**Product:** electric crop-spraying drone that folds for transport

**Who and why**
- Spraying contractors treat small, steep or wet fields where a tractor cannot go. One operator moves the drone between fields by light truck.
- We build it on our own lines with dedicated tooling: 30,000 a year.

**Work**
- Carries 40 L of liquid, 40 kg.
- Sprays 12 L/min, split evenly between left and right, in drops adjustable from 50 to 300 µm.
- Flies at least 5 minutes at full load on one charge.
- Shows how much liquid is left.
- Losing any one motor must not end in a fall, even with a full tank.

**Size and mass**
- At most 55 kg ready to fly with the tank empty.
- In flight, blades turning: within 3.2 m long, 3.5 m wide and 0.9 m high.
- Folded, blades included: within 1.4 m long, 1.9 m wide and 1.0 m high.
- One person opens and folds it without tools.

**Fits with**
- Our flight battery: 52.2 V, 30 Ah, 12 kg, body 268 × 140 × 286 mm. It has a notched rail on each narrow side and downward-facing contacts under a lip at the back. It is changed in the field by hand, from above.

**Environment**
- Pesticide, liquid fertiliser, rain and dust; hosed down every day.
- Lands on rough ground at full mass with a shock of 3 g, shared by its feet.

**Open**
- Choice of processes and suppliers.

## Design

**What the brief asks of the lift**

Full mass is 50 kg plus 40 kg of liquid, so the rotors carry 90 × 9.81 = 883 N, or 221 N a corner. The 3.2 × 3.5 m limit sets how much air they can work on, and the motor-out rule sets how many there must be.

Four large single rotors use the area well, but a dead motor loses a whole corner. Eight rotors on eight arms survive that. In a 3.2 m circle, though, each can be only about 0.88 m across, 4.9 m² in all, with eight arms to fold. I choose four arms with two counter-turning rotors each, 1,372 mm across. That gives 5.9 m² of disc and four hinges. The rotor axes stand 1,658 mm apart across and 1,408 mm along, so the discs do not overlap.

**Power**

I allow 12.5 kW for loaded hover, which is 240 A at 52.2 V and 1.56 kW a motor. Each bought outrunner gives 9 N·m continuously, which covers 1.56 kW at any speed above 1,660 rpm. The real hover speed has to be measured.

At 4 kW a motor, a pod lifts 470 N. One rotor left alone at 4 kW should lift about 470 × 0.5^(2/3) = 296 N, more than the 221 N needed.

All eight motors at 4 kW would draw 613 A, and the battery connector is rated at 300 A. Sustained lift is therefore only about 16% above full weight. Full power is for short corrections.

**Arms that fold past each other**

The arms are 732 mm long and their hinges 497 mm apart along the body. On a level frame, the front and rear arms of one side would fold into the same space. I slope the frame 16° nose down, which puts the rear hinges 144 mm above the front ones. Rear arms fold forward and above, front arms backward and below, each through 128° into a clip.

The arm is a bought carbon tube, 50 mm outside and 46 mm inside. At the mouth of its root casting it sees 470 N × 0.642 m = 302 N·m, or 87 MPa. An aluminium tube of the same size would weigh about 540 g instead of 310 g.

Each hinge turns on a 10 mm bolt. A cam lever pulls the root against a hard stop with about 2.2 kN for 90 N at the hand. A detector reports that the arm is home.

The blades fold too. At 2,500 rpm each pulls outward with about 0.20 kg × 0.334 m × (262 rad/s)² = 4.6 kN. A clamp bar ties the outer ends of the two blade studs together, so the studs do not stand as cantilevers.

**Frame and landing gear**

Two extruded side tubes, 30 × 60 mm, join two cast end frames. With 470 N on a pod 704 mm from mid-frame, a side tube stays below a nominal 75 MPa even at its bolt holes. Its middle chamber is a cable duct.

Two bent hoops of 28 × 1.5 mm tube give four rounded feet. A 3 g landing puts 662 N on each foot, which bends the rear leg to about 80 MPa at its fitting.

**Getting liquid below the lower rotor**

A separate boom under the rear rotors would need its own fold. Instead, the motor spindles stand still and are hollow, with an 18 mm bore. The hose and wires pass down through the lower rear motor to a spray rod. Its spinning disc sits about 255 mm below the lower blades.

Fixed nozzles would tie drop size to pressure. A 76 mm disc sets it by speed, up to 12,000 rpm and 48 m/s at the rim.

Two magnetically coupled pumps need no shaft seal. Each should make about 1.3 bar at 6 L/min. The 6 mm bore of the hose takes roughly 0.5 bar of that over 1.7 m.

**Tank and battery**

The tank hangs between the side tubes and widens above them. It is blown in HDPE in one piece, so there are no halves to weld together. It rests on three 50 kg load cells, which weigh what is left. The flow meter sits in a groove in the tank's back and the pumps under its floor, so the tank lifts out with both.

The battery slides down two moulded guides. A sprung tongue in each clicks into the rail's notch.

**Processes at 30,000 a year**

- End frames, arm roots, motor mounts, bells, bases, levers and leg fittings are die-cast in A380. Only mating faces, bores and threads are cut afterwards, so the castings carry draft and ribs.
- Blades, guides, clips, tees, spray rods and board carriers are moulded in glass-filled nylon. The covers are ASA and the pod guards PP.
- Side tubes, cross tubes and controller brackets are extruded, so duct and ribs come with the section.
- Pins and bolts are cold-headed, hardened and ground.
- Motors' active parts, controllers, bearings, radars, cameras, sensors, pump and atomizer motors are bought.

**Cables and hoses**

The power board stands at the tail, where the battery plugs in, and the signal board in the nose. Looms run through the side tubes between rubber grommets. Each arm's harness crosses beside its hinge, runs inside the carbon tube and turns back to two controllers at the pod. Pumps, atomizers and nose electronics have their own fuses.

**Assembly and service**

Frame first, then landing gear, boards and nose units. Complete arms follow, each hung on one bolt. Pod guards, spray-rod lids and covers close the wiring; tank and battery go in last, from above.

**Check against the brief**

- 40 L and 40 kg: the volume is to be confirmed by filling.
- 12 L/min, split evenly: to be tested.
- 50 to 300 µm: missed for the finest drops at full flow, the rest to be tested. At 12,000 rpm and 6 L/min a disc takes 0.1 kg/s × (48 m/s)² = 230 W, and its motor is rated at 100 W. The finest drops need a stronger and probably faster motor, with driver, plug and fuse to match, which the model lacks so far.
- 5 minutes: 30 Ah at 240 A is 7.5 minutes, or 6 on 80% of the charge. To be tested.
- Liquid left: the three cells weigh it; their accuracy with hoses and cable attached is to be tested. The front cell carries most, about 18.5 kg of the 40 kg of liquid. A 3 g landing takes it to about 56 kg from the liquid alone, above its rating, so its overload limit must be checked.
- Motor out: to be tested. By calculation one motor holds its corner at about 2.6 kW, but even at 2,500 rpm, about its no-load speed, that takes about 10 N·m, over its continuous 9, so the drone must land at once.
- 55 kg: estimated at 50 kg, to be weighed.
- Size in flight: met, about 2.8 × 3.05 × 0.81 m against 3.2 × 3.5 × 0.9 m.
- Folded size: met, about 1.2 × 1.7 × 0.85 m against 1.4 × 1.9 × 1.0 m. The width comes from the rear lower blades, which stand 55° out from the arm to clear the front arm. Over the pods it is about 0.73 m.
- One person, no tools: missed. It folds by hand, but not yet safely. Fold only on level ground and, if the tank or the battery is out, one side at a time. With both front arms folded and both rear arms open, the bare airframe can tip onto its tail. With the battery in and the tank out, about 46 kg, the centre of mass comes at most 12 × 189 / 46 = 49 mm ahead of the rear feet, so a slope of about 5° can still tip it. With one side folded, its centre of mass lies an estimated 170 mm toward the open arms and 520 mm up, and the feet there stand 230 mm out. That leaves 60 mm, so a side slope of about 7° tips it. As the next arm swings out past square, its pod of about 5 kg moves 160 mm further out and takes about 24 mm of that, so then about 4° is enough. A rule gets forgotten, so before release the landing gear must change until the airframe stands in any folding order, on sloping ground too. Still to be worked out are the steepest slope for folding, how far the feet must then stand out to the rear and the sides, and how the legs clear the folded front pods, which hang close behind the rear legs. The model doesn't have this change yet: it still shows the present hoops, with which the airframe can tip.
- Battery: it fits as drawn, 268 mm wide between guides 269 mm apart, and lifts out from above without tools. The tolerances of frame and guides must still be added up against that 0.5 mm a side. The pull is 118 N of weight plus an estimated 100 N for the two catches, plus the grip of the six contact blades, to be tested.
- 3 g landing: the present hoop holds by calculation, at about 80 MPa against a yield strength of about 240 MPa for 6061-T6. Feet set further out for folding bend the legs more, so the changed hoop must be calculated again; the whole leg with its casting and screws is to be tested.
- Chemicals, rain, dust and hosing: to be tested. The covers only shed water, and two drain holes empty the tail, so the boards depend on their coating.
- 30,000 a year: the processes suit it; not costed.

The cast end frames carry every arm's moment through their forks and cheeks. They need a fatigue test before anything else. The tank's corners blow thinner than its flats and must be measured.

design.py (build123d, millimetres) builds the pieces and their assembly, and ends with product, the parts list, where each made piece names the folder of its shop programs. Its other words: bodies: what moves as one, the first standing still; joins: how the copies of a body hold; joints: a tree, each at 0 in the pose drawn; stops: copies that meet at the end of a range; followers: pushed along until they touch; order: each copy with the way it comes from, and how far; show: about six seconds of the product at work; bends: pressed aside as the other moves; limbs: a latch, tab or flap that bends as part of its piece; carries: the load of its use; yearly: how many are made in a year; spec: the ratings, loads, sizes and flows of such a product; drives: what moves each axis; tools: tool points with their payload; balances: it walks, flies, swims or balances; harnesses: wires and cables with their ends, holds and runs, cut to length. Part 1 of 4:

FILE: design.py
"""Folding coaxial crop-spraying drone, 40 L. x to the right, y toward the nose, z up."""

import math
from collections import defaultdict, namedtuple
from functools import cache

from build123d import *


SIDES = (1, -1)
X, Y, Z = Vector(1, 0, 0), Vector(0, 1, 0), Vector(0, 0, 1)
PITCH = {3: 0.5, 4: 0.7, 5: 0.8, 6: 1, 8: 1.25, 12: 1, 20: 1.5, 24: 1.5}

# Frame
CENTRE = (0, 38, 542)
FRAME_SLOPE = 16
HINGE_X, HINGE_Y, HINGE_RISE = 237, 276, 69
HINGE_LEAN = 6
SIDE_X, SIDE_W, SIDE_H, SIDE_WALL, SIDE_DUCT = 170, 30, 60, 2, 30
CROSS_W, CROSS_H, CROSS_WALL = 22, 58, 1.6
CROSS_Y = (-73, 229)
CHEEK_Y, BOLT_RISE, CHEEK_T = (201, 229), 23, 6
CHEEK_L, CHEEK_TIP, CHEEK_FOOT, CHEEK_FILLET = 56, (-55, 10), 8.5, 3
CHEEK_FOOT_R, CHEEK_BLEND = 10, 10  # into the web, and into the lower flange
BEAM_H, BEAM_SEAT, BEAM_EDGE, WEB_T, WEB_END = 37, 35.5, -22, 3, 228
FORK, FORK_FROM, FORK_FLOOR, FORK_CAST, CHANNEL_DRAFT = 30, 236, 14, 29.5, 0.8
RIB_X, RIB_Z = (55, 116, 135, 211), 29
BULKHEAD_T, BULKHEAD_H, BULKHEAD_TOE, WEB_END_R = 5, 10, 30, 20
LEG_SCREWS = [(x, y) for x in RIB_X[2:] for y in (-2, 20)]
COVER_SCREW_Y, BRACKET_SCREWS = 12, [(-22, 4), (22, 4)]
HOSE_HOLE_X, TIE_POST_X, TIE_POST_H = 217, 200, 20
DETECTOR_OFF, DETECTOR_FACE, DETECTOR_GAP = 4, 26, 1

# Arm, hinge and lock
ARM_SWEEP, ARM_LENGTH, ARM_FOLD = 36, 732, 128
TUBE_D, TUBE_BORE, BOND = 50, 46, 0.2
PIVOT_OFF, PIN_D, STOP_FACE, ROOT_FLANGE, ROOT_END, TUBE_START = 34, 10, 16, 23, 90, 26
RIVET_D, RIVET_GRIP, RIVET_SEAT, ROOT_RIVET, MOUNT_RIVET = 4, 5.5, 28.2, 61, 72
EAR_IN, EAR_OUT, EAR_R, BUSH_D = 22, 28.95, 11, 12
LOCK_AT, INSERT_T, INSERT_SCREW_Z = (-2, -46), 1.5, 16
LOCK_PIN_D, LOCK_FLAT, LOCK_FLAT_W, LOCK_RIB_Z, LOCK_PAD = 14, 6, 16, 23.3, 2.5
CAM_R, CAM_THROW, CAM_PAST, LEVER_W, LEVER_OPEN, LEVER_STOP = 11.5, 3.5, 8, 22, 60, 123.4
ROD_SWING, BLADES_ASIDE = {"rear": 57.9, "front": 48.3}, {"rear": (0, 55), "front": (-10, -30)}
CLIP_Y, CLIP_W, JAW_T, JAW_RIB, JAW_GAP, JAW_BACK = -116, 16, 3.5, 12, 61.5, 40
BUMPER_AT, BUMPER_H = 17, 8

# Pod and motor; heights count from the middle of the pod
POD_LEAN, POD_ROLL = 3, {"rear": 4.5, "front": -10}
MOUNT_H, MOUNT_W, SOCKET_FLOOR, SOCKET_END = 44, 32, 42, 92
MOTOR_SCREWS = [(x, y) for x in (-16.25, 16.25) for y in (-16.25, 16.25)]
GUARD_ROWS = [(-72, 60.5, 0), (-38, 86, 6), (0, 89, 6), (38, 86, 6), (72, 60.5, 0)]  # height, radius, shift outward
GUARD_WALL, GUARD_SCREW = 2.2, (-37.5, 37)
BASE_FLOOR, STATOR_Z, STATOR_D, STATOR_H, STATOR_BORE = 49, 60, 100, 33, 66
SPINDLE_D, SPINDLE_BORE, SPINDLE_TOP, SPINDLE_THREAD = 25, 18, 132, 24
BEARING_D, BEARING_W, BEARING_Z = 47, 12, (60, 96)  # bearing 6005
BELL_D, BELL_Z, BELL_TOP, HUB_TOP, NUT_H = 111, 101, 105, 108, 7
RAIN_D, RAIN_TOP, RAIN_SCREW = 138, 114, 38
STUD_R, STUD_SEAT, WASHER_T, BLADE_ROOT_D, BLADE_ROOT_T, CLAMP_T = 37, 118, 1.5, 34, 14, 6
BLADE_FILLET = 2  # from the shank into the eye
BLADE_Z = STUD_SEAT + WASHER_T + BLADE_ROOT_T / 2
CLAMP_Z = BLADE_Z + BLADE_ROOT_T / 2 + WASHER_T
BLADE_FOLD = (-113.8, 114.7)  # back and forward
# From the pivot: station, chord, thickness, pitch angle, lead of the mid-chord
BLADE_ROWS = [(0, 30, 8, 0, 0), (22, 30, 8, 0, 0), (45, 35, 7, 4, -1), (75, 55, 5.2, 13, -5), (115, 80, 4.8, 19, -11), (170, 92, 4.8, 20, -14),
              (240, 89, 4.7, 17, -13), (320, 81, 4.6, 14, -10), (400, 72, 4.4, 11.5, -7), (485, 62, 4.1, 9.5, -4), (570, 52, 3.4, 8, -2), (649, 40, 2.6, 7, -2)]
ESC_FROM, ESC_TO, ESC_H, ESC_T, ESC_SEAT = -175, -62, 58, 27, 29.5
ESC_BRACKET = (-166, -98)
ESC_SCREWS = [(-106, 23), (-106, -23), (-156, 23), (-156, -23)]
# Where each rotor stands, and its sense seen from above (1: counter-clockwise): upper, lower
ROTOR_ANGLE = {"rear right": (22, 46), "rear left": (-18, -37), "front right": (-6, -2), "front left": (60, 66)}
ROTOR_SENSE = {"rear right": (-1, 1), "rear left": (1, -1), "front right": (1, -1), "front left": (-1, 1)}

# Spray rod
ADAPTER_D, ADAPTER_END, ADAPTER_NECK = 32, 200, (182, 194, 26)
ROD_HALF, ROD_WALL, ATOMIZER_X, ATOMIZER_TOP, ATOMIZER_H, DISC_D = 21, 2.5, -86, -322, 50, 76
ROD_OUTLINE = [(19, -182), (19, -225), (14, -292), (-34, -296), (-58, -322), (-112, -322), (-110, -296), (-44, -204), (-19, -182)]
ROD_SCREWS = [(-28, -214), (-90, -294), (-42, -282)]
VALVE_AT, KEY_D, ADAPTER_KEY, ADAPTER_SET, ATOMIZER_KEY = (-8, -262), 4, 188.5, 120.5, 6.5

# Landing gear
TRACK, SPLAY, LEG_D, LEG_WALL, BEND_R = 233, 7, 28, 1.5, 70
FOOT_Y, RAMP, HUMP_H = 317, 36, 110
RAKE, BAR_H = {"rear": 18, "front": 12}, {"rear": 226, "front": 271}
LEG_GAP, LEG_SOCKET, LEG_BOLT = 16, 58, 38
BAR_D, BAR_WALL, BAR_GAP, TEE_BAR_SCREW, TEE_GAP, TEE_SKEW = 20, 1.5, 17, 48, 0.3, 6.75
TEE_SCREWS = [(26, 21), (22, -23)]
RADAR_D, RADAR_L, RADAR_BASE_D, RADAR_BASE_L, RADAR_DROP, RADAR_X = 114, 185, 72, 45, 71, -120
RADAR_FLANGE_SCREWS = [(-33, 33), (33, 33), (0, -47)]
RADAR_FOOT_SCREWS = [(x, y) for x in (-20, 20) for y in (-20, 20)]
TOP_RADAR_AT = (0, 381, 559)

# Covers. A facet is a point and an outward normal; the edge radius lies outside the facets.
COVER_WALL, COVER_R = 2.2, 7
TAIL_SEAM, TAIL_FLOOR, NOSE_SEAM, NOSE_FLOOR = -10, -68, 44, -62
TAIL_DRAIN_AT, TAIL_DRAIN_D = (80, -112.5), 6  # at the floor's lowest edge
TAIL_FACETS = [((131, 0, TAIL_SEAM), (1, 0, 0.035)), ((131, 0, TAIL_SEAM), (1, 0, -0.4)),
               ((0, -137, TAIL_SEAM), (0, -1, 0.14)), ((0, -137, TAIL_SEAM), (0, -1, -0.36)),
               ((131, -110, TAIL_SEAM), (1, -1, 0.16)), ((131, -110, TAIL_SEAM), (1, -1, -0.6)),
               ((0, 20, TAIL_SEAM), (0, 1, 0.02)), ((0, 20, TAIL_SEAM), (0, 1, -0.02)),
               ((0, 0, 76), (0, 0, 1)), ((0, -112, 76), (0, -1, 1.1)), ((106, 0, 76), (0.6, 0, 1)), ((0, 0, TAIL_FLOOR), (0, 0, -1))]
WING_FACETS = [((183, 0, TAIL_SEAM), (1, 0, 0.03)), ((183, 0, TAIL_SEAM), (1, 0, -0.03)),
               ((0, -56, TAIL_SEAM), (0, -1, 0.05)), ((0, -56, TAIL_SEAM), (0, -1, -0.1)),
               ((183, -36, TAIL_SEAM), (1, -1, 0.08)), ((183, -36, TAIL_SEAM), (1, -1, -0.1)),
               ((0, 18, TAIL_SEAM), (0, 1, 0.02)), ((0, 18, TAIL_SEAM), (0, 1, -0.02)),
               ((0, 0, 52), (0, 0, 1)), ((183, 0, 37), (0.35, 0, 1)), ((0, -54, 26), (0, -1, 1)), ((0, 0, -39), (0, 0, -1))]
PANEL_FACETS = [((0, -142, 8), (0, 1, -0.25)), ((58, -142, 8), (1, 0.7, -0.2)), ((0, -142, 8), (0, 1, -0.8))]
VALLEY_FACETS = [((0, -115, 86), (0, -0.16, -1)), ((56, -115, 86), (1, -0.1, -0.7))]
ANTENNA_AT, TOWER_TOP, ANTENNA_D, ANTENNA_H = (160, 0), 78, 36, 33
NOSE_FACETS = [((176, 0, NOSE_SEAM), (1, 0, 0.06)), ((176, 0, NOSE_SEAM), (1, 0, -0.03)),
               ((176, 42, NOSE_SEAM), (1, 0.37, 0.1)), ((176, 42, NOSE_SEAM), (1, 0.37, -0.18)),
               ((0, 186, NOSE_SEAM), (0, 1, 0.3)), ((0, 186, NOSE_SEAM), (0, 1, -0.08)), ((0, 183, 10), (0, 1, -0.62)),
               ((0, -20, NOSE_SEAM), (0, -1, 0.02)), ((0, -20, NOSE_SEAM), (0, -1, -0.02)),
               ((0, 182, 56), (0, 0.22, 1)), ((140, 130, 54), (0.6, 0.3, 1)), ((0, 0, NOSE_FLOOR), (0, 0, -1)), ((174, 0, -34), (0.6, 0.1, -1))]
FIN_FACETS = [((174, 0, NOSE_SEAM), (1, 0, 0.1)), ((174, 38, NOSE_SEAM), (1, 0.37, 0.12)), ((0, -100, NOSE_SEAM), (0, -1, 0.25)),
              ((158, -100, NOSE_SEAM), (-1, -0.7, 0.15)), ((108, 0, NOSE_SEAM), (-1, 0, 0.2)),
              ((0, -78, 128), (0, 0.27, 1)), ((0, 120, 56), (0, 1, 1.2)), ((0, 0, 30), (0, 0, -1))]
STEREO_AT, STEREO_BASE = (0, 176, 30), 200
LAMP_X, LAMP_Z, CAMERA_AT = 82, -24, (0, 100, -50)
AERIAL_AT = (66, 104)
RADAR_SHEET, CAMERA_SHEET, SHEET_BEND = 4, 2.5, 1.5  # thicknesses, and the inner radius in thicknesses

# Tank and pumps
TANK_WALL, TANK_R, TANK_SEAM, TANK_FLOOR = 2.8, 20, 95, 256
HUMP_FACETS = [((200, TANK_SEAM, 0), (1, -0.025, 0)), ((200, TANK_SEAM, 0), (1, 0.025, 0)), ((199, 118, 0), (1, 0.85, 0)),
               ((0, TANK_SEAM, 732), (0, -0.025, 1)), ((0, TANK_SEAM, 732), (0, 0.14, 1)), ((200, 0, 706), (1, -0.03, 1)),
               ((56, TANK_SEAM, 732), (-1, -0.03, 0.7)), ((56, TANK_SEAM, 732), (-1, 0.03, 0.7)), ((26, 0, 0), (-1, 0, 0)),
               ((0, -32, 0), (0, -1, 0)), ((0, -32, 708), (0, -1, 1)), ((182, -32, 0), (1, -1, 0)), ((60, -32, 0), (-0.6, -1, 0)), ((0, 236, 600), (0, 1, 0.1)),
               ((0, -24, 634), (0, -0.31, -1)), ((0, TANK_SEAM, 597), (0, 0.025, -1))]
TRUNK_FACETS = [((130, TANK_SEAM, 0), (1, -0.02, 0)), ((130, TANK_SEAM, 0), (1, 0.02, 0)), ((128, 178, 560), (1, 0.85, 0.2)), ((106, 233, 0), (1, 0.7, 0)),
                ((0, 0, 0), (0, -1, 0)), ((0, 233, 0), (0, 1, 0)), ((0, 0, 680), (0, 0, 1)),
                ((0, 0, 380), (0, -1, -0.3)), ((0, 233, 320), (0, 1, -1)), ((130, TANK_SEAM, 335), (1, -0.02, -0.3)), ((130, TANK_SEAM, 335), (1, 0.02, -0.3)),
                ((0, TANK_SEAM, TANK_FLOOR + TANK_R), (0, -0.0175, -1)), ((0, TANK_SEAM, TANK_FLOOR + TANK_R), (0, 0.05, -1))]
SADDLE_FACETS = [((72, TANK_SEAM, 0), (1, 0.05, 0)), ((0, -20, 0), (0, -1, 0)), ((0, 244, 600), (0, 1, 0.1)), ((0, -20, 696), (0, -1, 1)),
                 ((0, TANK_SEAM, 714), (0, -0.025, 1)), ((0, TANK_SEAM, 714), (0, 0.1, 1)), ((0, -20, 640), (0, -0.3, -1)), ((0, 200, 580), (0, 0.05, -1))]
NECK_AT, NECK_TILT, NECK_D, NECK_H, CAP_D, CAP_H = (-132, TANK_SEAM, 748), 7, 100, 38, 120, 26
NECK_PITCH, NECK_THREAD, THREAD_DEPTH = 6, 23, 1  # a round thread, shallow enough to strip off its core
GROOVE_FLOOR, METER_Z, ADAPTER_Z = 14, 400, 472
SUMP_Y, SUMP_H, PUMP_DROP, SUMP_PORT, PORT_THREAD = 72, 58, 33, 38, 20
SPIGOT, SPIGOT_L, STRAINER_RIM, SEAL_ROOM, VENT_D = 18, 11, 1.5, (22, 3.3), 3
PUMP_TURN, PUMP_EAR, PUMP_EAR_H, PORT_FLANGE_T = 62, 27.5, 15, 4
CASING_L, CASING_SCREWS = 24, [(x, y) for x in (-18, 18) for y in (-18, 18)]
CELL_X, CELL_H, CELL_SCREWS = 95, 18, (-52, -38)

# Battery
BATTERY_W, BATTERY_Y, BATTERY_Z = 268, (-198, -58), (394, 680)
GUIDE_TOP, RAIL_H = 632, 10
CATCH_W, CATCH_ROOT, CATCH_NOSE, CATCH_END, CATCH_SLOT = 26, -40, -92, -102, 2
CATCH_DEPTH, CATCH_LEAD, CATCH_HOLD = 3.5, 25, 40  # into the rail, and the ramps for going in and coming out

# Boards, as seen from their sockets
BOARD_T, CARRIER_H = 2, 6
POWER_OUTLINE = [(-122, -42, 2), (122, -42, 2), (122, -18, 2), (98, 2, 4), (62, 2, 4), (44, 18, 6), (44, 56, 4), (-44, 56, 4), (-44, 18, 6), (-62, 2, 4), (-98, 2, 4), (-122, -18, 2)]
POWER_SCREWS = [(-66, -35), (66, -35), (-34, 12), (34, 12), (0, -2), (-97, -7), (97, -7)]
POWER_EARS = [(-RIB_X[2], -RIB_Z), (RIB_X[2], -RIB_Z), (-RIB_X[0], RIB_Z), (RIB_X[0], RIB_Z)]
PORT_Z, PORT_SCREW_X, PORT_TAB_X, PORT_TAB = 47, 38, 18, (22, 2)
SIGNAL_OUTLINE = [(-122, -32, 3), (122, -32, 3), (122, 32, 3), (-122, 32, 3)]
SIGNAL_SCREWS = [(-53, 0), (-105, 0)]
SIGNAL_EARS = [(x * RIB_X[2], y * RIB_Z) for x in SIDES for y in SIDES]
# Module: middle, size, screws
MODULES = {"Avionics module": (0, (62, 62, 20), [(0, 26), (0, -26)]), "Radio module": (0, (86, 42, 16), [(-38, 0), (38, 0)]), "Spray module": (79, (62, 42, 14), [(-26, 0), (26, 0)])}


# Features

Drilling = namedtuple("Drilling", "at along d depth kind", defaults=["drill"])  # kind: drill, ream, tap or flat
CUT = Mode.SUBTRACT


def sin(degrees):
    return math.sin(math.radians(degrees))


def cos(degrees):
    return math.cos(math.radians(degrees))


def tan(degrees):
    return math.tan(math.radians(degrees))


def point(place, *at):
    return (place * Pos(*at)).position


def way(place, along):
    return point(place, along) - place.position


def facing(at, along):
    """The place at a point whose z runs along a direction."""
    return Plane(Vector(at), z_dir=Vector(along)).location


def level(z):
    return Plane.XY.offset(z)


def across(y):
    """The plane at y with x and z as its axes; its normal is -y."""
    return Plane.XZ.offset(-y)


def rect(x0, x1, y0, y1, r=0):
    return [(x0, y0, r), (x1, y0, r), (x1, y1, r), (x0, y1, r)]


def corners(points):
    """Each corner with its radius and the unit ways to the corner before and after it."""
    spots = [Vector(p[0], p[1]) for p in points]
    for k, p in enumerate(points):
        yield spots[k], p[2] if len(p) > 2 else 0, (spots[k - 1] - spots[k]).normalized(), (spots[(k + 1) % len(spots)] - spots[k]).normalized()


def outline(points, plane=Plane.XY):
    """A sketch through corners (x, y) or (x, y, radius)."""
    turns, edges = [], []
    for at, r, back, on in corners(points):
        half = math.acos(max(-1, back.dot(on))) / 2
        turns.append((at + back * (r / math.tan(half)), at + (back + on).normalized() * (r / math.sin(half) - r), at + on * (r / math.tan(half))) if r else (at,))
    for turn, following in zip(turns, turns[1:] + turns[:1]):
        if len(turn) > 1:
            edges.append(Edge.make_three_point_arc(*turn))
        if (following[0] - turn[-1]).length > 1e-6:
            edges.append(Edge.make_line(turn[-1], following[0]))
    return plane * Face(Wire(edges))


def inset(points, by):
    """The same corners, with every side moved inward."""
    sense = math.copysign(1, sum(a[0] * b[1] - a[1] * b[0] for a, b in zip(points, points[1:] + points[:1])))
    moved = []
    for at, r, back, on in corners(points):
        turn = on.cross(back).Z * sense
        to = at + (back + on) * (by / turn)
        moved.append((to.X, to.Y, max(r - math.copysign(1, turn) * by, 0.2) if r else 0))
    return moved


def pad(points, plane, height, draft=0, mode=Mode.ADD):
    """An extrusion that narrows by its draft."""
    if not draft:
        return extrude(outline(points, plane), height, dir=plane.z_dir, mode=mode)
    return loft([outline(points, plane), outline(inset(points, abs(height) * tan(draft)), plane.offset(height))], ruled=True, mode=mode)


def turned(profile, at=(0, 0, 0), along=Z, mode=Mode.ADD):
    """A revolved profile of (radius, height) corners."""
    plane = Plane(Vector(at), z_dir=Vector(along))
    return revolve(outline(profile, Plane(plane.origin, plane.x_dir, -plane.y_dir)), Axis(plane.origin, plane.z_dir), mode=mode)


def peg(at, along, d, length, draft=0, mode=Mode.ADD):
    """A round boss or pocket that narrows by its draft."""
    return turned([(0, 0), (d / 2, 0), (d / 2 - length * tan(draft), length), (0, length)], at, along, mode)


def ring(bore, d, z0, z1, mode=Mode.ADD):
    return turned(rect(bore / 2, d / 2, z0, z1), mode=mode)


def polygon(flats, count=6, r=0):
    return [(flats / 2 / cos(180 / count) * cos(360 * k / count), flats / 2 / cos(180 / count) * sin(360 * k / count), r) for k in range(count)]


def drill(holes):
    """Holes with the drill's point; a tapped one is drilled three pitches deeper than its thread."""
    cutters = []
    for hole in holes:
        r, depth = hole.d / 2, hole.depth
        profile = [(0, 0), (r, 0), (r, depth)]
        if hole.kind == "tap":
            r, depth = r - PITCH[hole.d] / 2, depth + 3 * PITCH[hole.d]
            profile += [(r, hole.depth), (r, depth)]
        cutters.append(turned(profile + [(0, depth + (hole.kind != "flat") * 0.6 * r)], hole.at, hole.along, Mode.PRIVATE))
    if cutters:
        add(cutters, mode=CUT)


def faceted(facets, radius, both=True):
    """A block trimmed by facets (and their mirror images in x), then grown by the radius that rounds its edges."""
    block = Solid.make_box(900, 900, 1200, Plane((-450, -450, -300)))
    for at, normal in facets:
        for side in SIDES[:1 + (both and normal[0] != 0)]:
            block = block.split(Plane((side * at[0], *at[1:]), z_dir=(side * normal[0], *normal[1:])), Keep.BOTTOM)
    return block.offset_3d(None, radius, kind=Kind.ARC)


def mirrored(piece, plane):
    with BuildPart() as other:
        add(piece)
        mirror(about=plane, mode=Mode.REPLACE)
    return other.part


# Places

BODY = Pos(CENTRE)
HALF = {"rear": BODY, "front": BODY * Rot(180, 0, 0)}  # the front half of the frame is the rear half turned over
BEAM = Pos(0, -HINGE_Y, HINGE_RISE) * Rot(HINGE_LEAN, 0, 0)
END = {end: half * BEAM for end, half in HALF.items()}
TAIL, NOSE = END["rear"], END["front"] * Rot(180, 0, 0)
STATION = Pos(HINGE_X, 0, 0) * Rot(0, 0, -ARM_SWEEP)
PIVOT, LOCK_PIN = point(STATION, 0, PIVOT_OFF, 0), point(STATION, *LOCK_AT, 0)
WEB_Y = PIVOT.Y
FORK_ROOF = Pos(0, WEB_Y - WEB_T, FORK_CAST) * Rot(-CHANNEL_DRAFT, 0, 0) * Pos(0, WEB_T - WEB_Y, 0)
DETECTOR = FORK_ROOF * STATION * Pos(STOP_FACE - DETECTOR_GAP - DETECTOR_FACE, DETECTOR_OFF, 0) * Rot(180, 0, 0)
DETECTOR_SCREW = Vector(DETECTOR.position.X, DETECTOR.position.Y, BEAM_SEAT)
LEVER_AT = (ROOT_FLANGE + INSERT_T + CAM_R + CAM_THROW * cos(CAM_PAST), LOCK_AT[1])
OVER = {1: Location(), -1: Rot(180, 0, 0)}
ARM_WAY = Vector(-cos(POD_LEAN), 0, sin(POD_LEAN))  # from the pod toward the hinge
NECK = Pos(NECK_AT) * Rot(0, -NECK_TILT, 0)
SIDE_OUT, SIDE_IN = SIDE_X + SIDE_W / 2, SIDE_X - SIDE_W / 2
BATTERY_MID = sum(BATTERY_Y) / 2
FORE = {"rear": -1, "front": 1}


def on_side(y, row=0):
    """(y, z) on the side tube from the frame's middle: its centre line, or its upper (1) or lower (-1) row of bolts."""
    return y, -y * tan(FRAME_SLOPE) + row * BOLT_RISE


CELL_TOP = [CENTRE[2] + on_side(y)[1] + CROSS_H / 2 + CELL_H for y in CROSS_Y]


def hoop_place(side):
    return Plane((side * TRACK, 0, 0), Y, (cos(SPLAY), 0, side * sin(SPLAY))).location


def on_leg(end, height):
    """A point of a leg's centre line in the hoop's plane."""
    foot = LEG_D / 2 / cos(SPLAY) + BEND_R
    return Vector(FORE[end] * (FOOT_Y + BEND_R / cos(RAKE[end]) - (height - foot) * tan(RAKE[end])), height)


def leg_down(end):
    return (on_leg(end, 0) - on_leg(end, 1)).normalized()


def leg_top(end):
    """Where the leg's centre line meets its seat under the end frame, in the hoop's plane."""
    low, high = (point(END[end].inverse() * hoop_place(1), on_leg(end, h)).Z for h in (0, 1))
    return on_leg(end, (FORE[end] * BEAM_SEAT - low) / (high - low))


def fitting_place(end, side):
    down = way(hoop_place(side), leg_down(end))
    return Plane(point(hoop_place(side), leg_top(end)), X.cross(down) * -FORE[end], down).location


def fitting_seat(end, side):
    """The seat under the end frame in the fitting's coordinates; its normal points down."""
    return Plane(fitting_place(end, side).inverse() * END[end] * OVER[FORE[end]] * Pos(0, 0, BEAM_SEAT))


def tee_place(end, side):
    """x along the crossbar toward the middle, y up the leg."""
    up = -way(hoop_place(side), leg_down(end))
    return Plane(point(hoop_place(side), on_leg(end, BAR_H[end])), X * -side, (X * -side).cross(up)).location


# Frame

def beam_plan():
    stop = [point(STATION, STOP_FACE, v, 0) for v in (-55, 18)]
    right = [(192, BEAM_EDGE, 3), (200, stop[0].Y, 6), (stop[0].X, stop[0].Y, 3), (stop[1].X, stop[1].Y, 3),
             (PIVOT.X + 12, WEB_Y - 5, 4), (PIVOT.X + 13, WEB_Y, 0), (PIVOT.X + 11, WEB_Y + 11.5, 10), (PIVOT.X - 10, WEB_Y + 11.5, 10), (WEB_END + 2, WEB_Y + 0.5, 0)]
    return right + [(-x, y, r) for x, y, r in reversed(right)]


@cache
def end_frame_casting():
    floor = WEB_Y - WEB_T
    with BuildPart() as frame:
        for height in (84, -20):
            pad(rect(-300, 300, -BEAM_H, BEAM_H), across(WEB_Y), height, 0.8)
        pad(beam_plan(), level(-50), 100, mode=Mode.INTERSECT)
        pad(rect(-WEB_END - 2, WEB_END + 2, -50, 50), across(WEB_Y), -5, -2, CUT)
        # The channel, whose ribs take the screws of boards, covers and legs
        roof = []
        for x, before, after in zip((BRACKET_SCREWS[1][0], *RIB_X), (32, 32, 32, 31.5, 31.5), (32, 32, 31.5, 31.5, FORK_CAST)):
            roof += [(x - 4.2, before, 1), (x - 4, 25, 3), (x + 4, 25, 3), (x + 4.2, after, 1)]
        roof += [(290, FORK_CAST, 0)]
        roof = [(-x, z, r) for x, z, r in reversed(roof)] + roof
        pad(roof + [(x, -z, r) for x, z, r in reversed(roof)], across(floor), 90, -CHANNEL_DRAFT, CUT)
        for side in SIDES:
            for height in (10, -20):
                pad(rect(side * WEB_END, side * 290, -29.3, 29.3, WEB_END_R), across(WEB_Y), height, -0.8, CUT)
            pad(rect(side * (SIDE_X - 12), side * (SIDE_X + 12), -15, 14, 4), across(WEB_Y), 4, -3, CUT)
            peg((side * HOSE_HOLE_X, WEB_Y, 0), -Y, 16, 4, -3, CUT)
            with BuildPart():
                outer, tip = SIDE_OUT + CHEEK_T, WEB_Y + CHEEK_L
                toe = outer + CHEEK_FOOT_R + 2
                cheek = [(SIDE_OUT - 0.8, WEB_Y - 1, 0), (toe, WEB_Y - 1, 0), (toe, WEB_Y, 0), (outer + 0.8, WEB_Y, CHEEK_FOOT_R), (outer + 0.2, tip, 0), (SIDE_OUT - 0.2, tip, 0)]
                pad([(side * x, y, r) for x, y, r in cheek], level(-60), 100)
                pad([(floor, 0), (WEB_Y, -BEAM_H), *((tip, z) for z in CHEEK_TIP), (WEB_Y, BEAM_H)], Plane.YZ.offset(-300), 600, mode=Mode.INTERSECT)
                peg((side * TIE_POST_X, WEB_Y, 0), Y, 7, CHEEK_FOOT, -3, CUT)  # a seat for the tie post's screw
            # A bulkhead behind the cheek leads the side tube's moment into both flanges
            with BuildPart():
                middle = side * (SIDE_OUT + CHEEK_T / 2)
                pad(rect(middle - BULKHEAD_T / 2, middle + BULKHEAD_T / 2, -33, 33), across(floor), BULKHEAD_TOE, 1.5)
                arch = [(floor - BULKHEAD_H, 14, 12), (floor - BULKHEAD_TOE - 1, 34, 0)]
                pad(arch + [(y, -z, r) for y, z, r in reversed(arch)], Plane.YZ.offset(middle - BULKHEAD_T), 2 * BULKHEAD_T, mode=CUT)
    return frame.part


def end_frame_pins():
    return [Drilling((side * p.X, p.Y, BEAM_SEAT), -Z, d, 2 * BEAM_SEAT + 2, "ream") for side in SIDES for p, d in ((PIVOT, PIN_D), (LOCK_PIN, LOCK_PIN_D))]


def end_frame_holes():
    holes = []
    for side in SIDES:
        for up in SIDES:
            holes += [Drilling((side * x, y, up * BEAM_SEAT), Z * -up, 5, 13, "tap") for x, y in LEG_SCREWS]
            holes += [Drilling((side * x, COVER_SCREW_Y, up * BEAM_SEAT), Z * -up, 4, 13, "tap") for x in RIB_X[:2]]
            holes += [Drilling((side * x, BEAM_EDGE, up * RIB_Z), Y, 4, 10, "tap") for x in RIB_X[::2]]
            holes += [Drilling(point(BEAM.inverse(), side * (SIDE_OUT + CHEEK_T), *on_side(-y, up)), X * -side, 5.5, 8) for y in CHEEK_Y]
        holes += [Drilling((side * TIE_POST_X, WEB_Y, 0), -Y, 3.4, 4), Drilling((side * DETECTOR_SCREW.X, DETECTOR_SCREW.Y, side * BEAM_SEAT), Z * -side, 3.4, 7)]
    return holes + [Drilling((x, y, up * BEAM_SEAT), Z * -up, 4, 13, "tap") for x, y in BRACKET_SCREWS for up in SIDES]


def make_end_frame():
    with BuildPart() as frame:
        add(end_frame_casting())
        for side in SIDES:
            pad(rect(-300, 300, -70, WEB_Y + 14), level(side * BEAM_SEAT), side * 2, mode=CUT)
        add(end_frame_casting() & Solid.make_box(420, 70, 60, Plane((-210, WEB_Y, -60))))
        pad(rect(0, WEB_Y + CHEEK_BLEND, -60, -BEAM_SEAT, CHEEK_BLEND), Plane.YZ.offset(-210), 420, mode=CUT)
        for side in SIDES:
            pad(rect(side * FORK_FROM, side * 300, -FORK, FORK, 10), across(FORK_FLOOR), -40, mode=CUT)
            for x, out, foot, r in ((SIDE_OUT, -2, 0, 0), (SIDE_OUT + CHEEK_T, 10, CHEEK_FOOT, CHEEK_FILLET)):
                pad(rect(side * x, side * (x + out), WEB_Y + foot, WEB_Y + 70, r), level(-60), 100, mode=CUT)
        drill(end_frame_pins() + end_frame_holes())
    return frame.part


def side_tube_section():
    """A cable duct between two chambers that the bolts pass."""
    w, h = SIDE_W / 2 - SIDE_WALL, SIDE_H / 2 - SIDE_WALL
    return rect(-SIDE_W / 2, SIDE_W / 2, -SIDE_H / 2, SIDE_H / 2, 2), [rect(-w, w, a, b, 1) for a, b in ((-h, -SIDE_DUCT / 2 - 1.8), (-SIDE_DUCT / 2, SIDE_DUCT / 2), (SIDE_DUCT / 2 + 1.8, h))]


SIDE_TUBE = Rot(-FRAME_SLOPE, 0, 0)
SIDE_MITRE = FRAME_SLOPE + HINGE_LEAN
SIDE_HALF = -point(BEAM, 0, WEB_Y + 0.4, 0).dot(way(BEAM, Y)) / cos(SIDE_MITRE)
CHEEK_BOLTS = [on_side(end * y, row) for end in SIDES for y in CHEEK_Y for row in SIDES]
CROSS_BOLTS = [on_side(y, row) for y in CROSS_Y for row in SIDES]
CLIP_BOLTS = [on_side(CLIP_Y, row) for row in SIDES]
GUIDE_SPOTS = [on_side(BATTERY_MID - CENTRE[1], row) for row in SIDES]


def side_tube_holes():
    spots = sorted({*CHEEK_BOLTS, *CROSS_BOLTS, *GUIDE_SPOTS, *CLIP_BOLTS, *((-y, -z) for y, z in CLIP_BOLTS)})
    return [Drilling(point(SIDE_TUBE.inverse(), SIDE_W / 2, *spot), -X, 5.5, SIDE_W + 1) for spot in spots]


def make_side_tube():
    outer, rooms = side_tube_section()
    with BuildPart() as tube:
        pad(outer, across(300), 600)
        for room in rooms:
            pad(room, across(300), 600, mode=CUT)
        for end in SIDES:
            split(bisect_by=Plane((0, end * SIDE_HALF, 0), z_dir=(0, -end * cos(SIDE_MITRE), -end * sin(SIDE_MITRE))))
        drill(side_tube_holes())
    return tube.part


GROMMET_T, GROMMET_BORE, GROMMET_AT = 5, 13, SIDE_HALF - 10
GROMMET_SIZE = (SIDE_W - 2 * SIDE_WALL + 0.08, SIDE_DUCT + 0.08)
GROMMET_OUTLINE = rect(*(side * size / 2 for size in GROMMET_SIZE for side in (-1, 1)), 1)


def make_duct_grommet():
    """Grips the loom at each mouth of the duct and keeps it off the sawn edge; its knife slit is left out"""
    with BuildPart() as grommet:
        pad(GROMMET_OUTLINE, Plane.XY, GROMMET_T)
        peg((0, 0, 0), Z, GROMMET_BORE, GROMMET_T, mode=CUT)
    return grommet.part


def cross_tube_section():
    """A box with a rib under each narrow face, which is tapped from the ends and from above."""
    w, h, rib = CROSS_W / 2 - CROSS_WALL, CROSS_H / 2 - 2.5, BOLT_RISE - 4.5
    roof = [(w, h, 1), (4.5, h, 1), (4.5, rib, 3), (-4.5, rib, 3), (-4.5, h, 1), (-w, h, 1)]
    return rect(-CROSS_W / 2, CROSS_W / 2, -CROSS_H / 2, CROSS_H / 2, 2), [roof + [(-y, -z, r) for y, z, r in roof]]


def cross_tube_holes():
    ends = [Drilling((side * SIDE_IN, 0, row * BOLT_RISE), X * -side, 5, 17, "tap") for side in SIDES for row in SIDES]
    cells = [side * (CELL_X + x) for side in SIDES for x in CELL_SCREWS] + [-x - 24 for x in CELL_SCREWS]
    return ends + [Drilling((x, 0, CROSS_H / 2), -Z, 4, 12, "tap") for x in cells]


def make_cross_tube():
    outer, rooms = cross_tube_section()
    with BuildPart() as tube:
        pad(outer, Plane.YZ.offset(-SIDE_IN), 2 * SIDE_IN)
        pad(rooms[0], Plane.YZ.offset(-SIDE_IN), 2 * SIDE_IN, mode=CUT)
        drill(cross_tube_holes())
    return tube.part


GUIDE_Z = CENTRE[2] + on_side(BATTERY_MID - CENTRE[1])[1]
RAIL_FACE = SIDE_IN - BATTERY_W / 2 - RAIL_H


def guide_place(side):
    """y up, z toward the battery."""
    return Plane((side * SIDE_IN, BATTERY_MID, GUIDE_Z), Y * -side, X * -side).location


def catch_nose(play=0):
    """(y, z) of the catch's two ramps on the guide; with play, those of the notch in the battery's rail."""
    top, rise = RAIL_FACE + CATCH_DEPTH + play, CATCH_DEPTH + 2
    return [(CATCH_NOSE - 0.5 - rise / tan(CATCH_HOLD), top - rise), (CATCH_NOSE - 0.5, top, 1), (CATCH_NOSE + 0.5, top, 1), (CATCH_NOSE + 0.5 + rise / tan(CATCH_LEAD), top - rise)]


def make_battery_guide():
    """A channel for the battery's rail. The battery's shoulder sits on its top, and a sprung tongue clicks into the rail."""
    top = GUIDE_TOP - GUIDE_Z
    with BuildPart() as guide:
        pad(rect(-21, 21, -110, top, 2), Plane.XY, 3)
        for side in SIDES:
            pad([(side * 16.5, -108, 1), (side * 20.5, -108, 1), (side * 20.5, top, 0.5), (side * 18, top, 0.5), (side * 16.5, top - 8, 2)], level(3), SIDE_IN - BATTERY_W / 2 - 3.5, 1)
        slot = [(CATCH_W / 2, CATCH_END, 1), (CATCH_W / 2, CATCH_ROOT, 0.9), (CATCH_W / 2 + CATCH_SLOT, CATCH_ROOT, 0.9), (CATCH_W / 2 + CATCH_SLOT, CATCH_END - CATCH_SLOT, 3)]
        pad(slot + [(-x, y, r) for x, y, r in reversed(slot)], Plane.XY, 3, mode=CUT)
        for x in (-9, 0, 9):
            nose = [(CATCH_END + 1, 3), *catch_nose(), (CATCH_NOSE + 16, 3)]
            with BuildPart():
                pad(rect(x - 1.1, x + 1.1, CATCH_END, CATCH_ROOT), level(3), RAIL_FACE + CATCH_DEPTH, 1)
                pad(nose, Plane.YZ.offset(x - 2), 4, mode=Mode.INTERSECT)
        drill([Drilling((0, row * BOLT_RISE, 3), -Z, 5.5, 4) for row in SIDES])
    return guide.part


FOLDED = BEAM * STATION * Pos(0, PIVOT_OFF, 0) * Rot(0, 0, ARM_FOLD) * Pos(0, -PIVOT_OFF, 0)
CLIP = Pos(SIDE_OUT, *on_side(CLIP_Y)) * Rot(90, 0, 0)
CLIP_SEAT = point(CLIP.inverse() * FOLDED, (CLIP_Y - FOLDED.position.Y) / way(FOLDED, X).Y, 0, 0)


def bumper_place(up):
    return facing((CLIP_SEAT.X + BUMPER_AT, CLIP_SEAT.Y + up * JAW_GAP / 2, 0), Y * -up)


def arm_clip_holes():
    return [*(Drilling((0, row * BOLT_RISE, 0), X, 5.5, 5) for row in SIDES), *(Drilling(point(bumper_place(up), 0, 0, -JAW_T), Y * -up, 4, JAW_T + 1) for up in SIDES)]


def arm_clip_moulding():
    """A ribbed jaw: the folded arm squeezes past two rubber bumpers, and they keep it in a V seat."""
    x, y, h = CLIP_SEAT.X, CLIP_SEAT.Y, JAW_GAP / 2
    back, seat = h + JAW_T + JAW_RIB, (TUBE_D / 2 + 0.2) / cos(45)
    jaw = lambda out: [(x + 24, y + h + out), (x - 8, y + h + out, 10), (x - 24, y + h + 4 + out, 10), (JAW_BACK - out, y + h + 4 + out, 28 + out), (JAW_BACK - out, y - h - out, 20 + out), (x + 24, y - h - out)]
    vee = lambda up: [(x + 10, y + up * (h + 2)), (x + h + 2 - seat, y + up * (h + 2)), (x - 22, y + up * (seat - 22), 2), (x - 31, y + up * (h + 4) + 2)]
    rib = [(2, -12), (x - 10, y - back + 2, 20), *vee(-1), (JAW_BACK - 2, y - h - 2, 22), (JAW_BACK - 2, y + h + 6, 30), *vee(1)[::-1],
           (x - 16, y + back + 4, 20), (24, y + back + 4, 42), (24, 8, 6), (2, 8)]
    with BuildPart() as clip:
        for side in SIDES:
            pad(rect(0, 4.5, -32, 32, 1), Plane.XY, side * CLIP_W / 2, 0.6)
            pad(jaw(0) + jaw(JAW_T)[::-1], Plane.XY, side * CLIP_W / 2, 0.6)
            pad(rib, Plane.XY, side * 2, 2)
    return clip.part


def make_arm_clip():
    return drilled(arm_clip_moulding(), arm_clip_holes())


# Landing gear

def hoop_corners():
    """The corners of the hoop's centre line, from the rear leg's top to the front one's."""
    halves, foot = [], LEG_D / 2 / cos(SPLAY) + BEND_R
    for end in FORE:
        ramp = lambda h: FOOT_Y - BEND_R / sin(RAMP) - (h - foot) / tan(RAMP)
        low = foot - (BEND_R / sin(RAMP) + BEND_R / cos(RAKE[end])) / (1 / tan(RAMP) - tan(RAKE[end]))
        halves.append([leg_top(end) + leg_down(end) * (LEG_GAP + 0.4), on_leg(end, low), Vector(FORE[end] * ramp(HUMP_H), HUMP_H)])
    return halves[0] + halves[1][::-1]


def landing_hoop_holes():
    return [Drilling(leg_top(end) + leg_down(end) * LEG_BOLT + Z * (LEG_D / 2), -Z, 5.2, LEG_D + 1) for end in FORE]


def make_landing_hoop():
    spots = hoop_corners()
    with BuildPart() as hoop:
        with BuildLine():
            FilletPolyline(*spots, radius=BEND_R)
        with BuildSketch(Plane(spots[0], Z, spots[1] - spots[0])):
            Circle(LEG_D / 2)
            Circle(LEG_D / 2 - LEG_WALL, mode=CUT)
        sweep()
        drill(landing_hoop_holes())
    return hoop.part


FITTING_T, FITTING_FLAT = 6.5, 16.8


def fitting_plate(end, side):
    return rect(side * (RIB_X[2] - 8), side * (RIB_X[3] + 8), FORE[end] * -21, FORE[end] * 27, 6)


def fitting_bolt(end, side):
    return way(fitting_place(end, side).inverse() * hoop_place(side), Z)


def leg_fitting_casting(end, side):
    seat, plate = fitting_seat(end, side), fitting_plate(end, side)
    with BuildPart() as fitting:
        peg((0, 0, -20), Z, 38, LEG_SOCKET + 20, 1)
        split(bisect_by=seat)
        loft([outline(plate, seat), Pos(0, 0, FITTING_T / seat.z_dir.Z) * outline(inset(plate, 0.3), seat)], ruled=True)
        turned([(0, -20), (11, -20), (12, LEG_GAP), (12.7, LEG_GAP), (13.8, LEG_SOCKET), (0, LEG_SOCKET)], mode=CUT)
        for out in (fitting_bolt(end, side) * k for k in SIDES):
            flat = [(FITTING_FLAT - 0.25, LEG_SOCKET), (FITTING_FLAT + 0.05, LEG_BOLT - 8), (20, LEG_BOLT - 11), (20, LEG_SOCKET)]
            pad(flat, Plane((0, 0, 0), out, out.cross(Z)).offset(-12), 24, mode=CUT)
    return fitting.part


def leg_fitting_holes(end, side):
    seat, out = fitting_seat(end, side), fitting_bolt(end, side)
    return [Drilling(Z * LEG_BOLT + out * FITTING_FLAT, -out, 5.2, 36), Drilling((0, 0, LEG_SOCKET), -Z, LEG_D + 0.25, LEG_SOCKET - LEG_GAP),
            *(Drilling(seat.from_local_coords((side * x, FORE[end] * y, 0)), seat.z_dir, 5.5, FITTING_T + 0.5) for x, y in LEG_SCREWS)]


def leg_fitting(end, side):
    with BuildPart() as fitting:
        add(leg_fitting_casting(end, side))
        drill(leg_fitting_holes(end, side))
    return fitting.part


def make_leg_fitting_1():
    return leg_fitting("front", 1)


def make_leg_fitting_2():
    return leg_fitting("front", -1)


def make_leg_fitting_3():
    return leg_fitting("rear", -1)


def make_leg_fitting_4():
    return leg_fitting("rear", 1)


def bar_half(end):
    return tee_place(end, 1).position.X - BAR_GAP


def crossbar_holes(end):
    return [Drilling((side * (bar_half(end) + BAR_GAP - TEE_BAR_SCREW), 0, BAR_D / 2), -Z, 4.2, BAR_D + 1) for side in SIDES]


def crossbar(end):
    with BuildPart() as bar:
        turned(rect(BAR_D / 2 - BAR_WALL, BAR_D / 2, -bar_half(end), bar_half(end)), along=X)
        drill(crossbar_holes(end))
    return bar.part


def make_rear_crossbar():
    return crossbar("rear")


def make_front_crossbar():
    return crossbar("front")


TEE_WEB, TEE_BOSS, TEE_REACH = 4.3, 13.5, 58


def make_tee_half():
    leg = Vector(sin(TEE_SKEW), cos(TEE_SKEW))
    skew = Plane.XY.rotated((0, 0, -TEE_SKEW))
    with BuildPart() as tee:
        peg(leg * -40, leg, LEG_D + 6, 80)
        pad(rect(-30, 30, -32, 32), skew, 20, 1.5, Mode.INTERSECT)
        peg((0, 0, 0), X, BAR_D + 6, 64)
        pad([(8, -30, 1), (29, -30, 6), (44, -8, 1), (44, 8, 1), (28, 29, 6), (8, 29, 1)], Plane.XY, TEE_WEB, 2)
        peg((TEE_BAR_SCREW, 0, 0), Z, 11, TEE_BOSS, 2)
        pad(rect(-30, TEE_REACH, -50, 50), level(TEE_GAP), 20, 1.5, Mode.INTERSECT)
        peg(leg * -40, leg, LEG_D + 0.06, 80, mode=CUT)
        peg((0, 0, 0), X, BAR_D + 0.02, 64, mode=CUT)
        drill([Drilling((x, y, TEE_WEB), -Z, 4.4, 5) for x, y in TEE_SCREWS] + [Drilling((TEE_BAR_SCREW, 0, TEE_BOSS), -Z, 4.4, 6)])
    return tee.part


def make_tee_back():
    return mirrored(make_tee_half(), Plane.XZ)


COLLAR_L, COLLAR_EAR = 12, 5


def collar_holes():
    return [Drilling((0, RADAR_DROP, COLLAR_L), -Z, BAR_D, COLLAR_L + 1), Drilling((COLLAR_EAR, RADAR_DROP + 17, COLLAR_L / 2), -X, 3.4, 2 * COLLAR_EAR + 1)]


def collar():
    """A slit collar round the crossbar."""
    peg((0, RADAR_DROP, 0), Z, BAR_D + 7, COLLAR_L, 1)
    pad(rect(-COLLAR_EAR, COLLAR_EAR, RADAR_DROP + 8, RADAR_DROP + 22, 1), Plane.XY, COLLAR_L, 1)
    peg((0, RADAR_DROP, 0), Z, BAR_D - 1, COLLAR_L, -1, CUT)
    pad(rect(-0.8, 0.8, RADAR_DROP, RADAR_DROP + 30), Plane.XY, COLLAR_L, -1, CUT)


HANGER_T = 4


def radar_hanger_moulding():
    with BuildPart() as hanger:
        peg((0, 0, 0), Z, RADAR_D - 2, HANGER_T, 2)
        pad([(-26, 44), (26, 44), (11, RADAR_DROP), (-11, RADAR_DROP)], Plane.XY, HANGER_T, 2)
        peg((0, 0, 0), Z, RADAR_BASE_D + 0.6, HANGER_T, -2, CUT)
        collar()
        drill([Drilling((x, y, HANGER_T), -Z, 4.4, 5) for x, y in RADAR_FLANGE_SCREWS])
    return hanger.part


STAY_SCREW = 40


def radar_stay_moulding():
    with BuildPart() as stay:
        pad([(-7, STAY_SCREW - 8, 5), (7, STAY_SCREW - 8, 5), (11, RADAR_DROP), (-11, RADAR_DROP)], Plane.XY, HANGER_T, 2)
        collar()
        drill([Drilling((0, STAY_SCREW, HANGER_T), -Z, 4.4, 5)])
    return stay.part


def drilled(blank, holes):
    with BuildPart() as piece:
        add(blank)
        drill(holes)
    return piece.part


def make_radar_hanger():
    return drilled(radar_hanger_moulding(), collar_holes())


def make_radar_stay():
    return drilled(radar_stay_moulding(), collar_holes())


# Arm, hinge and lock

def arm_root_casting():
    face = Plane.YZ.offset(STOP_FACE)
    half = [(PIVOT_OFF + EAR_R, 36, 3), (-38, 36, 5), (-53, 23, 4), (-53, 3.6, 1), (-41, 3.6, 3)]
    flange = half + [(y, -z, r) for y, z, r in reversed(half)]
    with BuildPart() as root:
        for side in SIDES:
            pad(rect(0, 60, side * EAR_IN, side * (EAR_OUT + 0.75)), face, -30, 1)
        pad([(STOP_FACE, 14), (STOP_FACE, PIVOT_OFF + EAR_R), (-EAR_R, PIVOT_OFF + EAR_R - 0.5, 10), (-EAR_R, PIVOT_OFF - 8, 10)], level(-40), 80, mode=Mode.INTERSECT)
        pad(flange, face, ROOT_FLANGE - STOP_FACE, 2)
        with BuildPart():  # inside the fork, the flange swells behind the lock's seat
            pad(flange, face, -LOCK_PAD, 3)
            pad(rect(-70, -26, -FORK_CAST, FORK_CAST, 10), face, -LOCK_PAD, 74, Mode.INTERSECT)
        turned([(0, ROOT_FLANGE), (31, ROOT_FLANGE), (28.8, ROOT_FLANGE + 3), (27.6, ROOT_END - 1), (26.8, ROOT_END), (0, ROOT_END)], along=X)
        for angle in (45, 315):
            rib = Plane.YZ.rotated((angle, 0, 0))
            loft([outline(rect(26, 43, -2, 2), rib.offset(ROOT_FLANGE)), outline(rect(26, 27.5, -1.2, 1.2), rib.offset(62))], ruled=True)
        for z in (-LOCK_RIB_Z, LOCK_RIB_Z):  # these carry the lock's seat
            loft([outline(rect(-50, -10, z - 2, z + 2), Plane.YZ.offset(ROOT_FLANGE)), outline(rect(-48, -10, z - 1.8, z + 1.8), Plane.YZ.offset(ROOT_FLANGE + 6)),
                  outline(rect(-12, -10, z - 1.2, z + 1.2), Plane.YZ.offset(56))], ruled=True)
        valleys = ShapeList(sharp_edges(root.part, hollow=True)).filter_by_position(Axis.X, TUBE_START + 6, ROOT_END)
        fillet(valleys.filter_by_position(Axis.Y, -TUBE_D / 2, -16), 1)  # between those ribs and the socket
        turned([(0, STOP_FACE), (22, STOP_FACE), (22.5, TUBE_START), (24.2, TUBE_START), (24.8, ROOT_END), (0, ROOT_END)], along=X, mode=CUT)
    return root.part


ROOT_RIVETS, MOUNT_RIVETS = ([at * OVER[up] * Pos(0, 0, RIVET_SEAT) for up in SIDES] for at in (Pos(ROOT_RIVET, 0, 0), Rot(0, POD_LEAN, 0) * Pos(-MOUNT_RIVET, 0, 0)))


def rivet_holes(places):
    return [Drilling(at.position, way(at, -Z), RIVET_D + 0.1, 6) for at in places]


def arm_root_holes():
    return [Drilling((0, PIVOT_OFF, EAR_OUT), -Z, BUSH_D, 2 * EAR_OUT + 2, "ream"), *rivet_holes(ROOT_RIVETS),
            *(Drilling((ROOT_FLANGE, LOCK_AT[1], side * INSERT_SCREW_Z), -X, 3, 8.5 + LOCK_PAD, "tap") for side in SIDES)]


def make_arm_root():
    with BuildPart() as root:
        add(arm_root_casting())
        peg((TUBE_START, 0, 0), X, TUBE_D + BOND, 70, mode=CUT)
        for side in SIDES:
            pad(rect(-20, STOP_FACE, 0, 60), level(side * EAR_OUT), side * 2, mode=CUT)
        drill(arm_root_holes())
    return root.part


def make_arm_tube():
    """Bonded and riveted at both ends; the oblong holes let the jig set each pod's roll."""
    with BuildPart() as tube:
        turned(rect(TUBE_BORE / 2, TUBE_D / 2, TUBE_START, ARM_LENGTH - SOCKET_FLOOR), along=X)
        drill(rivet_holes(ROOT_RIVETS))
        pad(rect(-2.1, 2.1, -6.6, 6.6, 2), Plane((ARM_LENGTH - MOUNT_RIVET, 0, -TUBE_D / 2)), TUBE_D, mode=CUT)
    return tube.part


STOPPER_T, STOPPER_X, HOSE_D = 5, -50, 8
STOPPER_HOLES = [(0, -8, 11.5), (0, 10, HOSE_D)]

def make_tube_stopper():
    """Closes the tube, and grips the harness and the hose, which are laid in through knife slits; the slits are left out"""
    with BuildPart() as stopper:
        peg((0, 0, 0), Z, TUBE_BORE + 0.08, STOPPER_T)
        for x, y, d in STOPPER_HOLES:
            peg((x, y, 0), Z, d, STOPPER_T, mode=CUT)
    return stopper.part


def revolved(profile, holes=()):
    with BuildPart() as piece:
        turned(profile)
        drill(holes)
    return piece.part


def shoulder_bolt(head, shank, length, thread):
    """Head above z = 0, a plain shank, and an M8 end."""
    r, tip = shank / 2, -length - thread
    return [(0, head), (7.4, head), (8, head - 0.6), (8, 0), (r, 0), (r, 0.5 - length), (4, -length), (4, tip + 0.8), (3.2, tip), (0, tip)]


PIN_PLAY = 0.05
PIVOT_BOLT = shoulder_bolt(6, PIN_D - PIN_PLAY, 2 * BEAM_SEAT - 1, 14)
BLADE_STUD = shoulder_bolt(2.5, PIN_D - PIN_PLAY, CLAMP_Z + CLAMP_T - BELL_Z - 2, 13.5)
STUD_FOOT_D, STUD_FOOT_L = PIN_D + 0.03, STUD_SEAT - BELL_Z
LOCK_PIN_END, LOCK_SHANK = -2 * BEAM_SEAT - 4, (LOCK_PIN_D - PIN_PLAY) / 2
LOCK_PIN_PROFILE = [(0, 2.5), (8.5, 2.5), (9, 2), (9, 0), (LOCK_SHANK, 0), (LOCK_SHANK, LOCK_PIN_END + 0.6), (LOCK_SHANK - 0.6, LOCK_PIN_END), (0, LOCK_PIN_END)]
CLIP_GROOVE = (12, -2 * BEAM_SEAT - 1.55, -2 * BEAM_SEAT - 0.2)  # for an E-clip DIN 6799 12
BARREL = [(0, LEVER_W / 2), (4.4, LEVER_W / 2), ((PIN_D - PIN_PLAY) / 2, LEVER_W / 2 - 0.6), ((PIN_D - PIN_PLAY) / 2, 0.6 - LEVER_W / 2), (4.4, -LEVER_W / 2), (0, -LEVER_W / 2)]


def lock_pin_holes():
    return [Drilling((LOCK_PIN_D / 2, 0, -BEAM_SEAT), -X, 6.2, LOCK_PIN_D + 1)]


def lock_barrel_holes():
    return [Drilling((PIN_D / 2, 0, 0), -X, 6, PIN_D + 2, "tap")]


def make_pivot_bolt():
    with BuildPart() as bolt:
        turned(PIVOT_BOLT)
        pad(polygon(6), level(6), -3.5, mode=CUT)
    return bolt.part


def make_blade_stud():
    """Its foot is pressed into the bell; the blade and the clamp slide on over the rest."""
    with BuildPart() as stud:
        turned(BLADE_STUD)
        peg((0, 0, 0), -Z, STUD_FOOT_D, STUD_FOOT_L)
    return stud.part


def make_lock_pin():
    """The rod is clamped in it between two nuts, which set the lever to 90 N: 2.2 kN in the rod."""
    with BuildPart() as pin:
        turned(LOCK_PIN_PROFILE)
        ring(CLIP_GROOVE[0], LOCK_PIN_D + 2, *CLIP_GROOVE[1:], CUT)
        for side in SIDES:
            pad(rect(side * LOCK_PIN_D, side * LOCK_FLAT, -8, 8), level(-BEAM_SEAT - LOCK_FLAT_W / 2), LOCK_FLAT_W, mode=CUT)
        drill(lock_pin_holes())
    return pin.part


def make_lock_barrel():
    return revolved(BARREL, lock_barrel_holes())


def lever_slot(mode=Mode.ADD):
    return pad(rect(-30, 30, -3.5, 3.5), Plane.YZ.offset(9), -60, -1, mode)


def lock_lever_casting():
    """The cam passes its dead centre just before the handle lies down on the arm."""
    lie = -LOCK_AT[1] - TUBE_D / 2
    handle = [(0, -10, 0), (16, -7, 20), (50, 10, 30), (72, 13, 20), (92, 7, 1), (92, 13, 1), (70, 18, 6), (66, lie, 0.5), (60, lie, 0.5), (56, 17, 3), (48, 15.5, 30), (16, 1, 8), (0, 7, 0)]
    with BuildPart() as lever:
        for side in SIDES:
            peg((-CAM_THROW * cos(CAM_PAST), -CAM_THROW * sin(CAM_PAST), 0), Z * side, 2 * CAM_R + 0.1, LEVER_W / 2, 0.8)
            pad(handle, Plane.XY, side * LEVER_W / 2, 1)
        lever_slot(CUT)
    return lever.part


def lock_lever_holes():
    return [Drilling((0, 0, LEVER_W / 2), -Z, PIN_D, LEVER_W + 2, "ream")]


def make_lock_lever():
    return drilled(lock_lever_casting(), lock_lever_holes())


INSERT_OUTLINE = [(-7, -21, 2), (9, -21, 2), (9, 21, 2), (-7, 21, 2), (-7, 3.6, 1), (4.5, 3.6, 3), (4.5, -3.6, 3), (-7, -3.6, 1)]


def make_lock_insert():
    with BuildPart() as insert:
        pad(INSERT_OUTLINE, Plane.XY, INSERT_T)
        drill([Drilling((0, side * INSERT_SCREW_Z, INSERT_T), -Z, 3.4, 2) for side in SIDES])
    return insert.part


def mount_core(mode=Mode.ADD):
    return turned([(0, 30), (21.6, 30), (22, SOCKET_FLOOR), (24.25, SOCKET_FLOOR), (24.8, SOCKET_END), (25.5, SOCKET_END + 60), (0, SOCKET_END + 60)], along=ARM_WAY, mode=mode)


def motor_mount_casting():
    with BuildPart() as mount:
        for side in SIDES:
            pad(rect(-42, 37, -MOUNT_H - 0.8, MOUNT_H + 0.8, 9), across(0), side * MOUNT_W, 0.8)
        for side in SIDES:
            pad([(-37, -32, 1), (-33.5, -33, 2), (-32.5, -38, 1.5), (33, -38, 5), (33, 38, 5), (-32.5, 38, 1.5), (-33.5, 33, 2), (-37, 32, 1)], across(0), side * MOUNT_W, -1, CUT)
        turned([(0, 39), (28.2, 39), (28.2, SOCKET_END - 2), (24.8, SOCKET_END), (0, SOCKET_END)], along=ARM_WAY)
        mount_core(CUT)
    return mount.part


def motor_mount_face_holes(up):
    return [Drilling((0, 0, up * MOUNT_H), Z * -up, 22, 8), *(Drilling((x, y, up * MOUNT_H), Z * -up, 5, 9, "tap") for x, y in MOTOR_SCREWS)]


def motor_mount_side_holes():
    return [Drilling((GUARD_SCREW[0], side * MOUNT_W, up * GUARD_SCREW[1]), Y * -side, 4, 10, "tap") for side in SIDES for up in SIDES] + rivet_holes(MOUNT_RIVETS)


def make_motor_mount():
    with BuildPart() as mount:
        add(motor_mount_casting())
        peg(ARM_WAY * SOCKET_FLOOR, ARM_WAY, TUBE_D + BOND, 60, mode=CUT)
        for up in SIDES:
            pad(rect(-50, 50, -50, 50), level(up * MOUNT_H), up * 2, mode=CUT)
            drill(motor_mount_face_holes(up))
        drill(motor_mount_side_holes())
    return mount.part


def guard_body(under):
    """The pod's skin, or a surface that far under it."""
    return Solid.make_loft([Wire.make_circle(r - under * (1.25 if z else 1), Plane((x, 0, z), -Y, Z)) for z, r, x in GUARD_ROWS], ruled=True)


def guard_wells(grow):
    return [Solid.make_cone(4.5 + grow, 5.5 + grow, 57, Plane((GUARD_SCREW[0], MOUNT_W + GUARD_WALL - grow, up * GUARD_SCREW[1]), z_dir=Y)) for up in SIDES]


def guard_window(mode=Mode.ADD):
    return pad(rect(-120, -50, -37, 37, 3), across(0), -ESC_SEAT - ESC_T - 2, 1.5, mode)


def make_pod_guard():
    with BuildPart() as guard:
        add(guard_body(0))
        add(guard_body(GUARD_WALL).cut(*guard_wells(GUARD_WALL)), mode=CUT)
        add(guard_wells(0), mode=CUT)
        pad(rect(-120, 120, -71.5, 71.5), across(0.1), -100, 1, Mode.INTERSECT)
        guard_window(CUT)
        drill([Drilling((GUARD_SCREW[0], MOUNT_W, up * GUARD_SCREW[1]), Y, 4.4, 3) for up in SIDES])
    return guard.part


def controller_bracket_section():
    quarter = [(ESC_SEAT, 28, 1), (22.5, 28, 1), (22.5, 19, 1), (26.5, 17, 1), (26.5, 12.5, 0.4), (11.3, 27.2, 24)]
    half = quarter + [(-y, z, r) for y, z, r in reversed(quarter)]
    return half + [(-y, -z, r) for y, z, r in half]


def controller_bracket_holes():
    return [Drilling((x, side * ESC_SEAT, z), Y * -side, 3, 8, "tap") for x, z in ESC_SCREWS for side in SIDES]


def make_controller_bracket():
    with BuildPart() as bracket:
        pad(controller_bracket_section(), Plane.YZ.offset(ESC_BRACKET[0]), ESC_BRACKET[1] - ESC_BRACKET[0])
        peg((ESC_FROM, 0, 0), X, TUBE_D + BOND, 100, mode=CUT)
        drill(controller_bracket_holes())
    return bracket.part


# Motor and rotor

BASE_CAST = [(12.1, MOUNT_H - 0.5), (35.8, MOUNT_H - 0.5), (35.4, STATOR_Z + 0.4), (33.8, STATOR_Z + 0.4), (33.4, 93.4), (30.6, 93.4), (29.6, BASE_FLOOR, 1.5),
             (16.4, BASE_FLOOR, 1.5), (15.5, BEARING_Z[0] + 0.4), (11.8, BEARING_Z[0] + 0.4)]
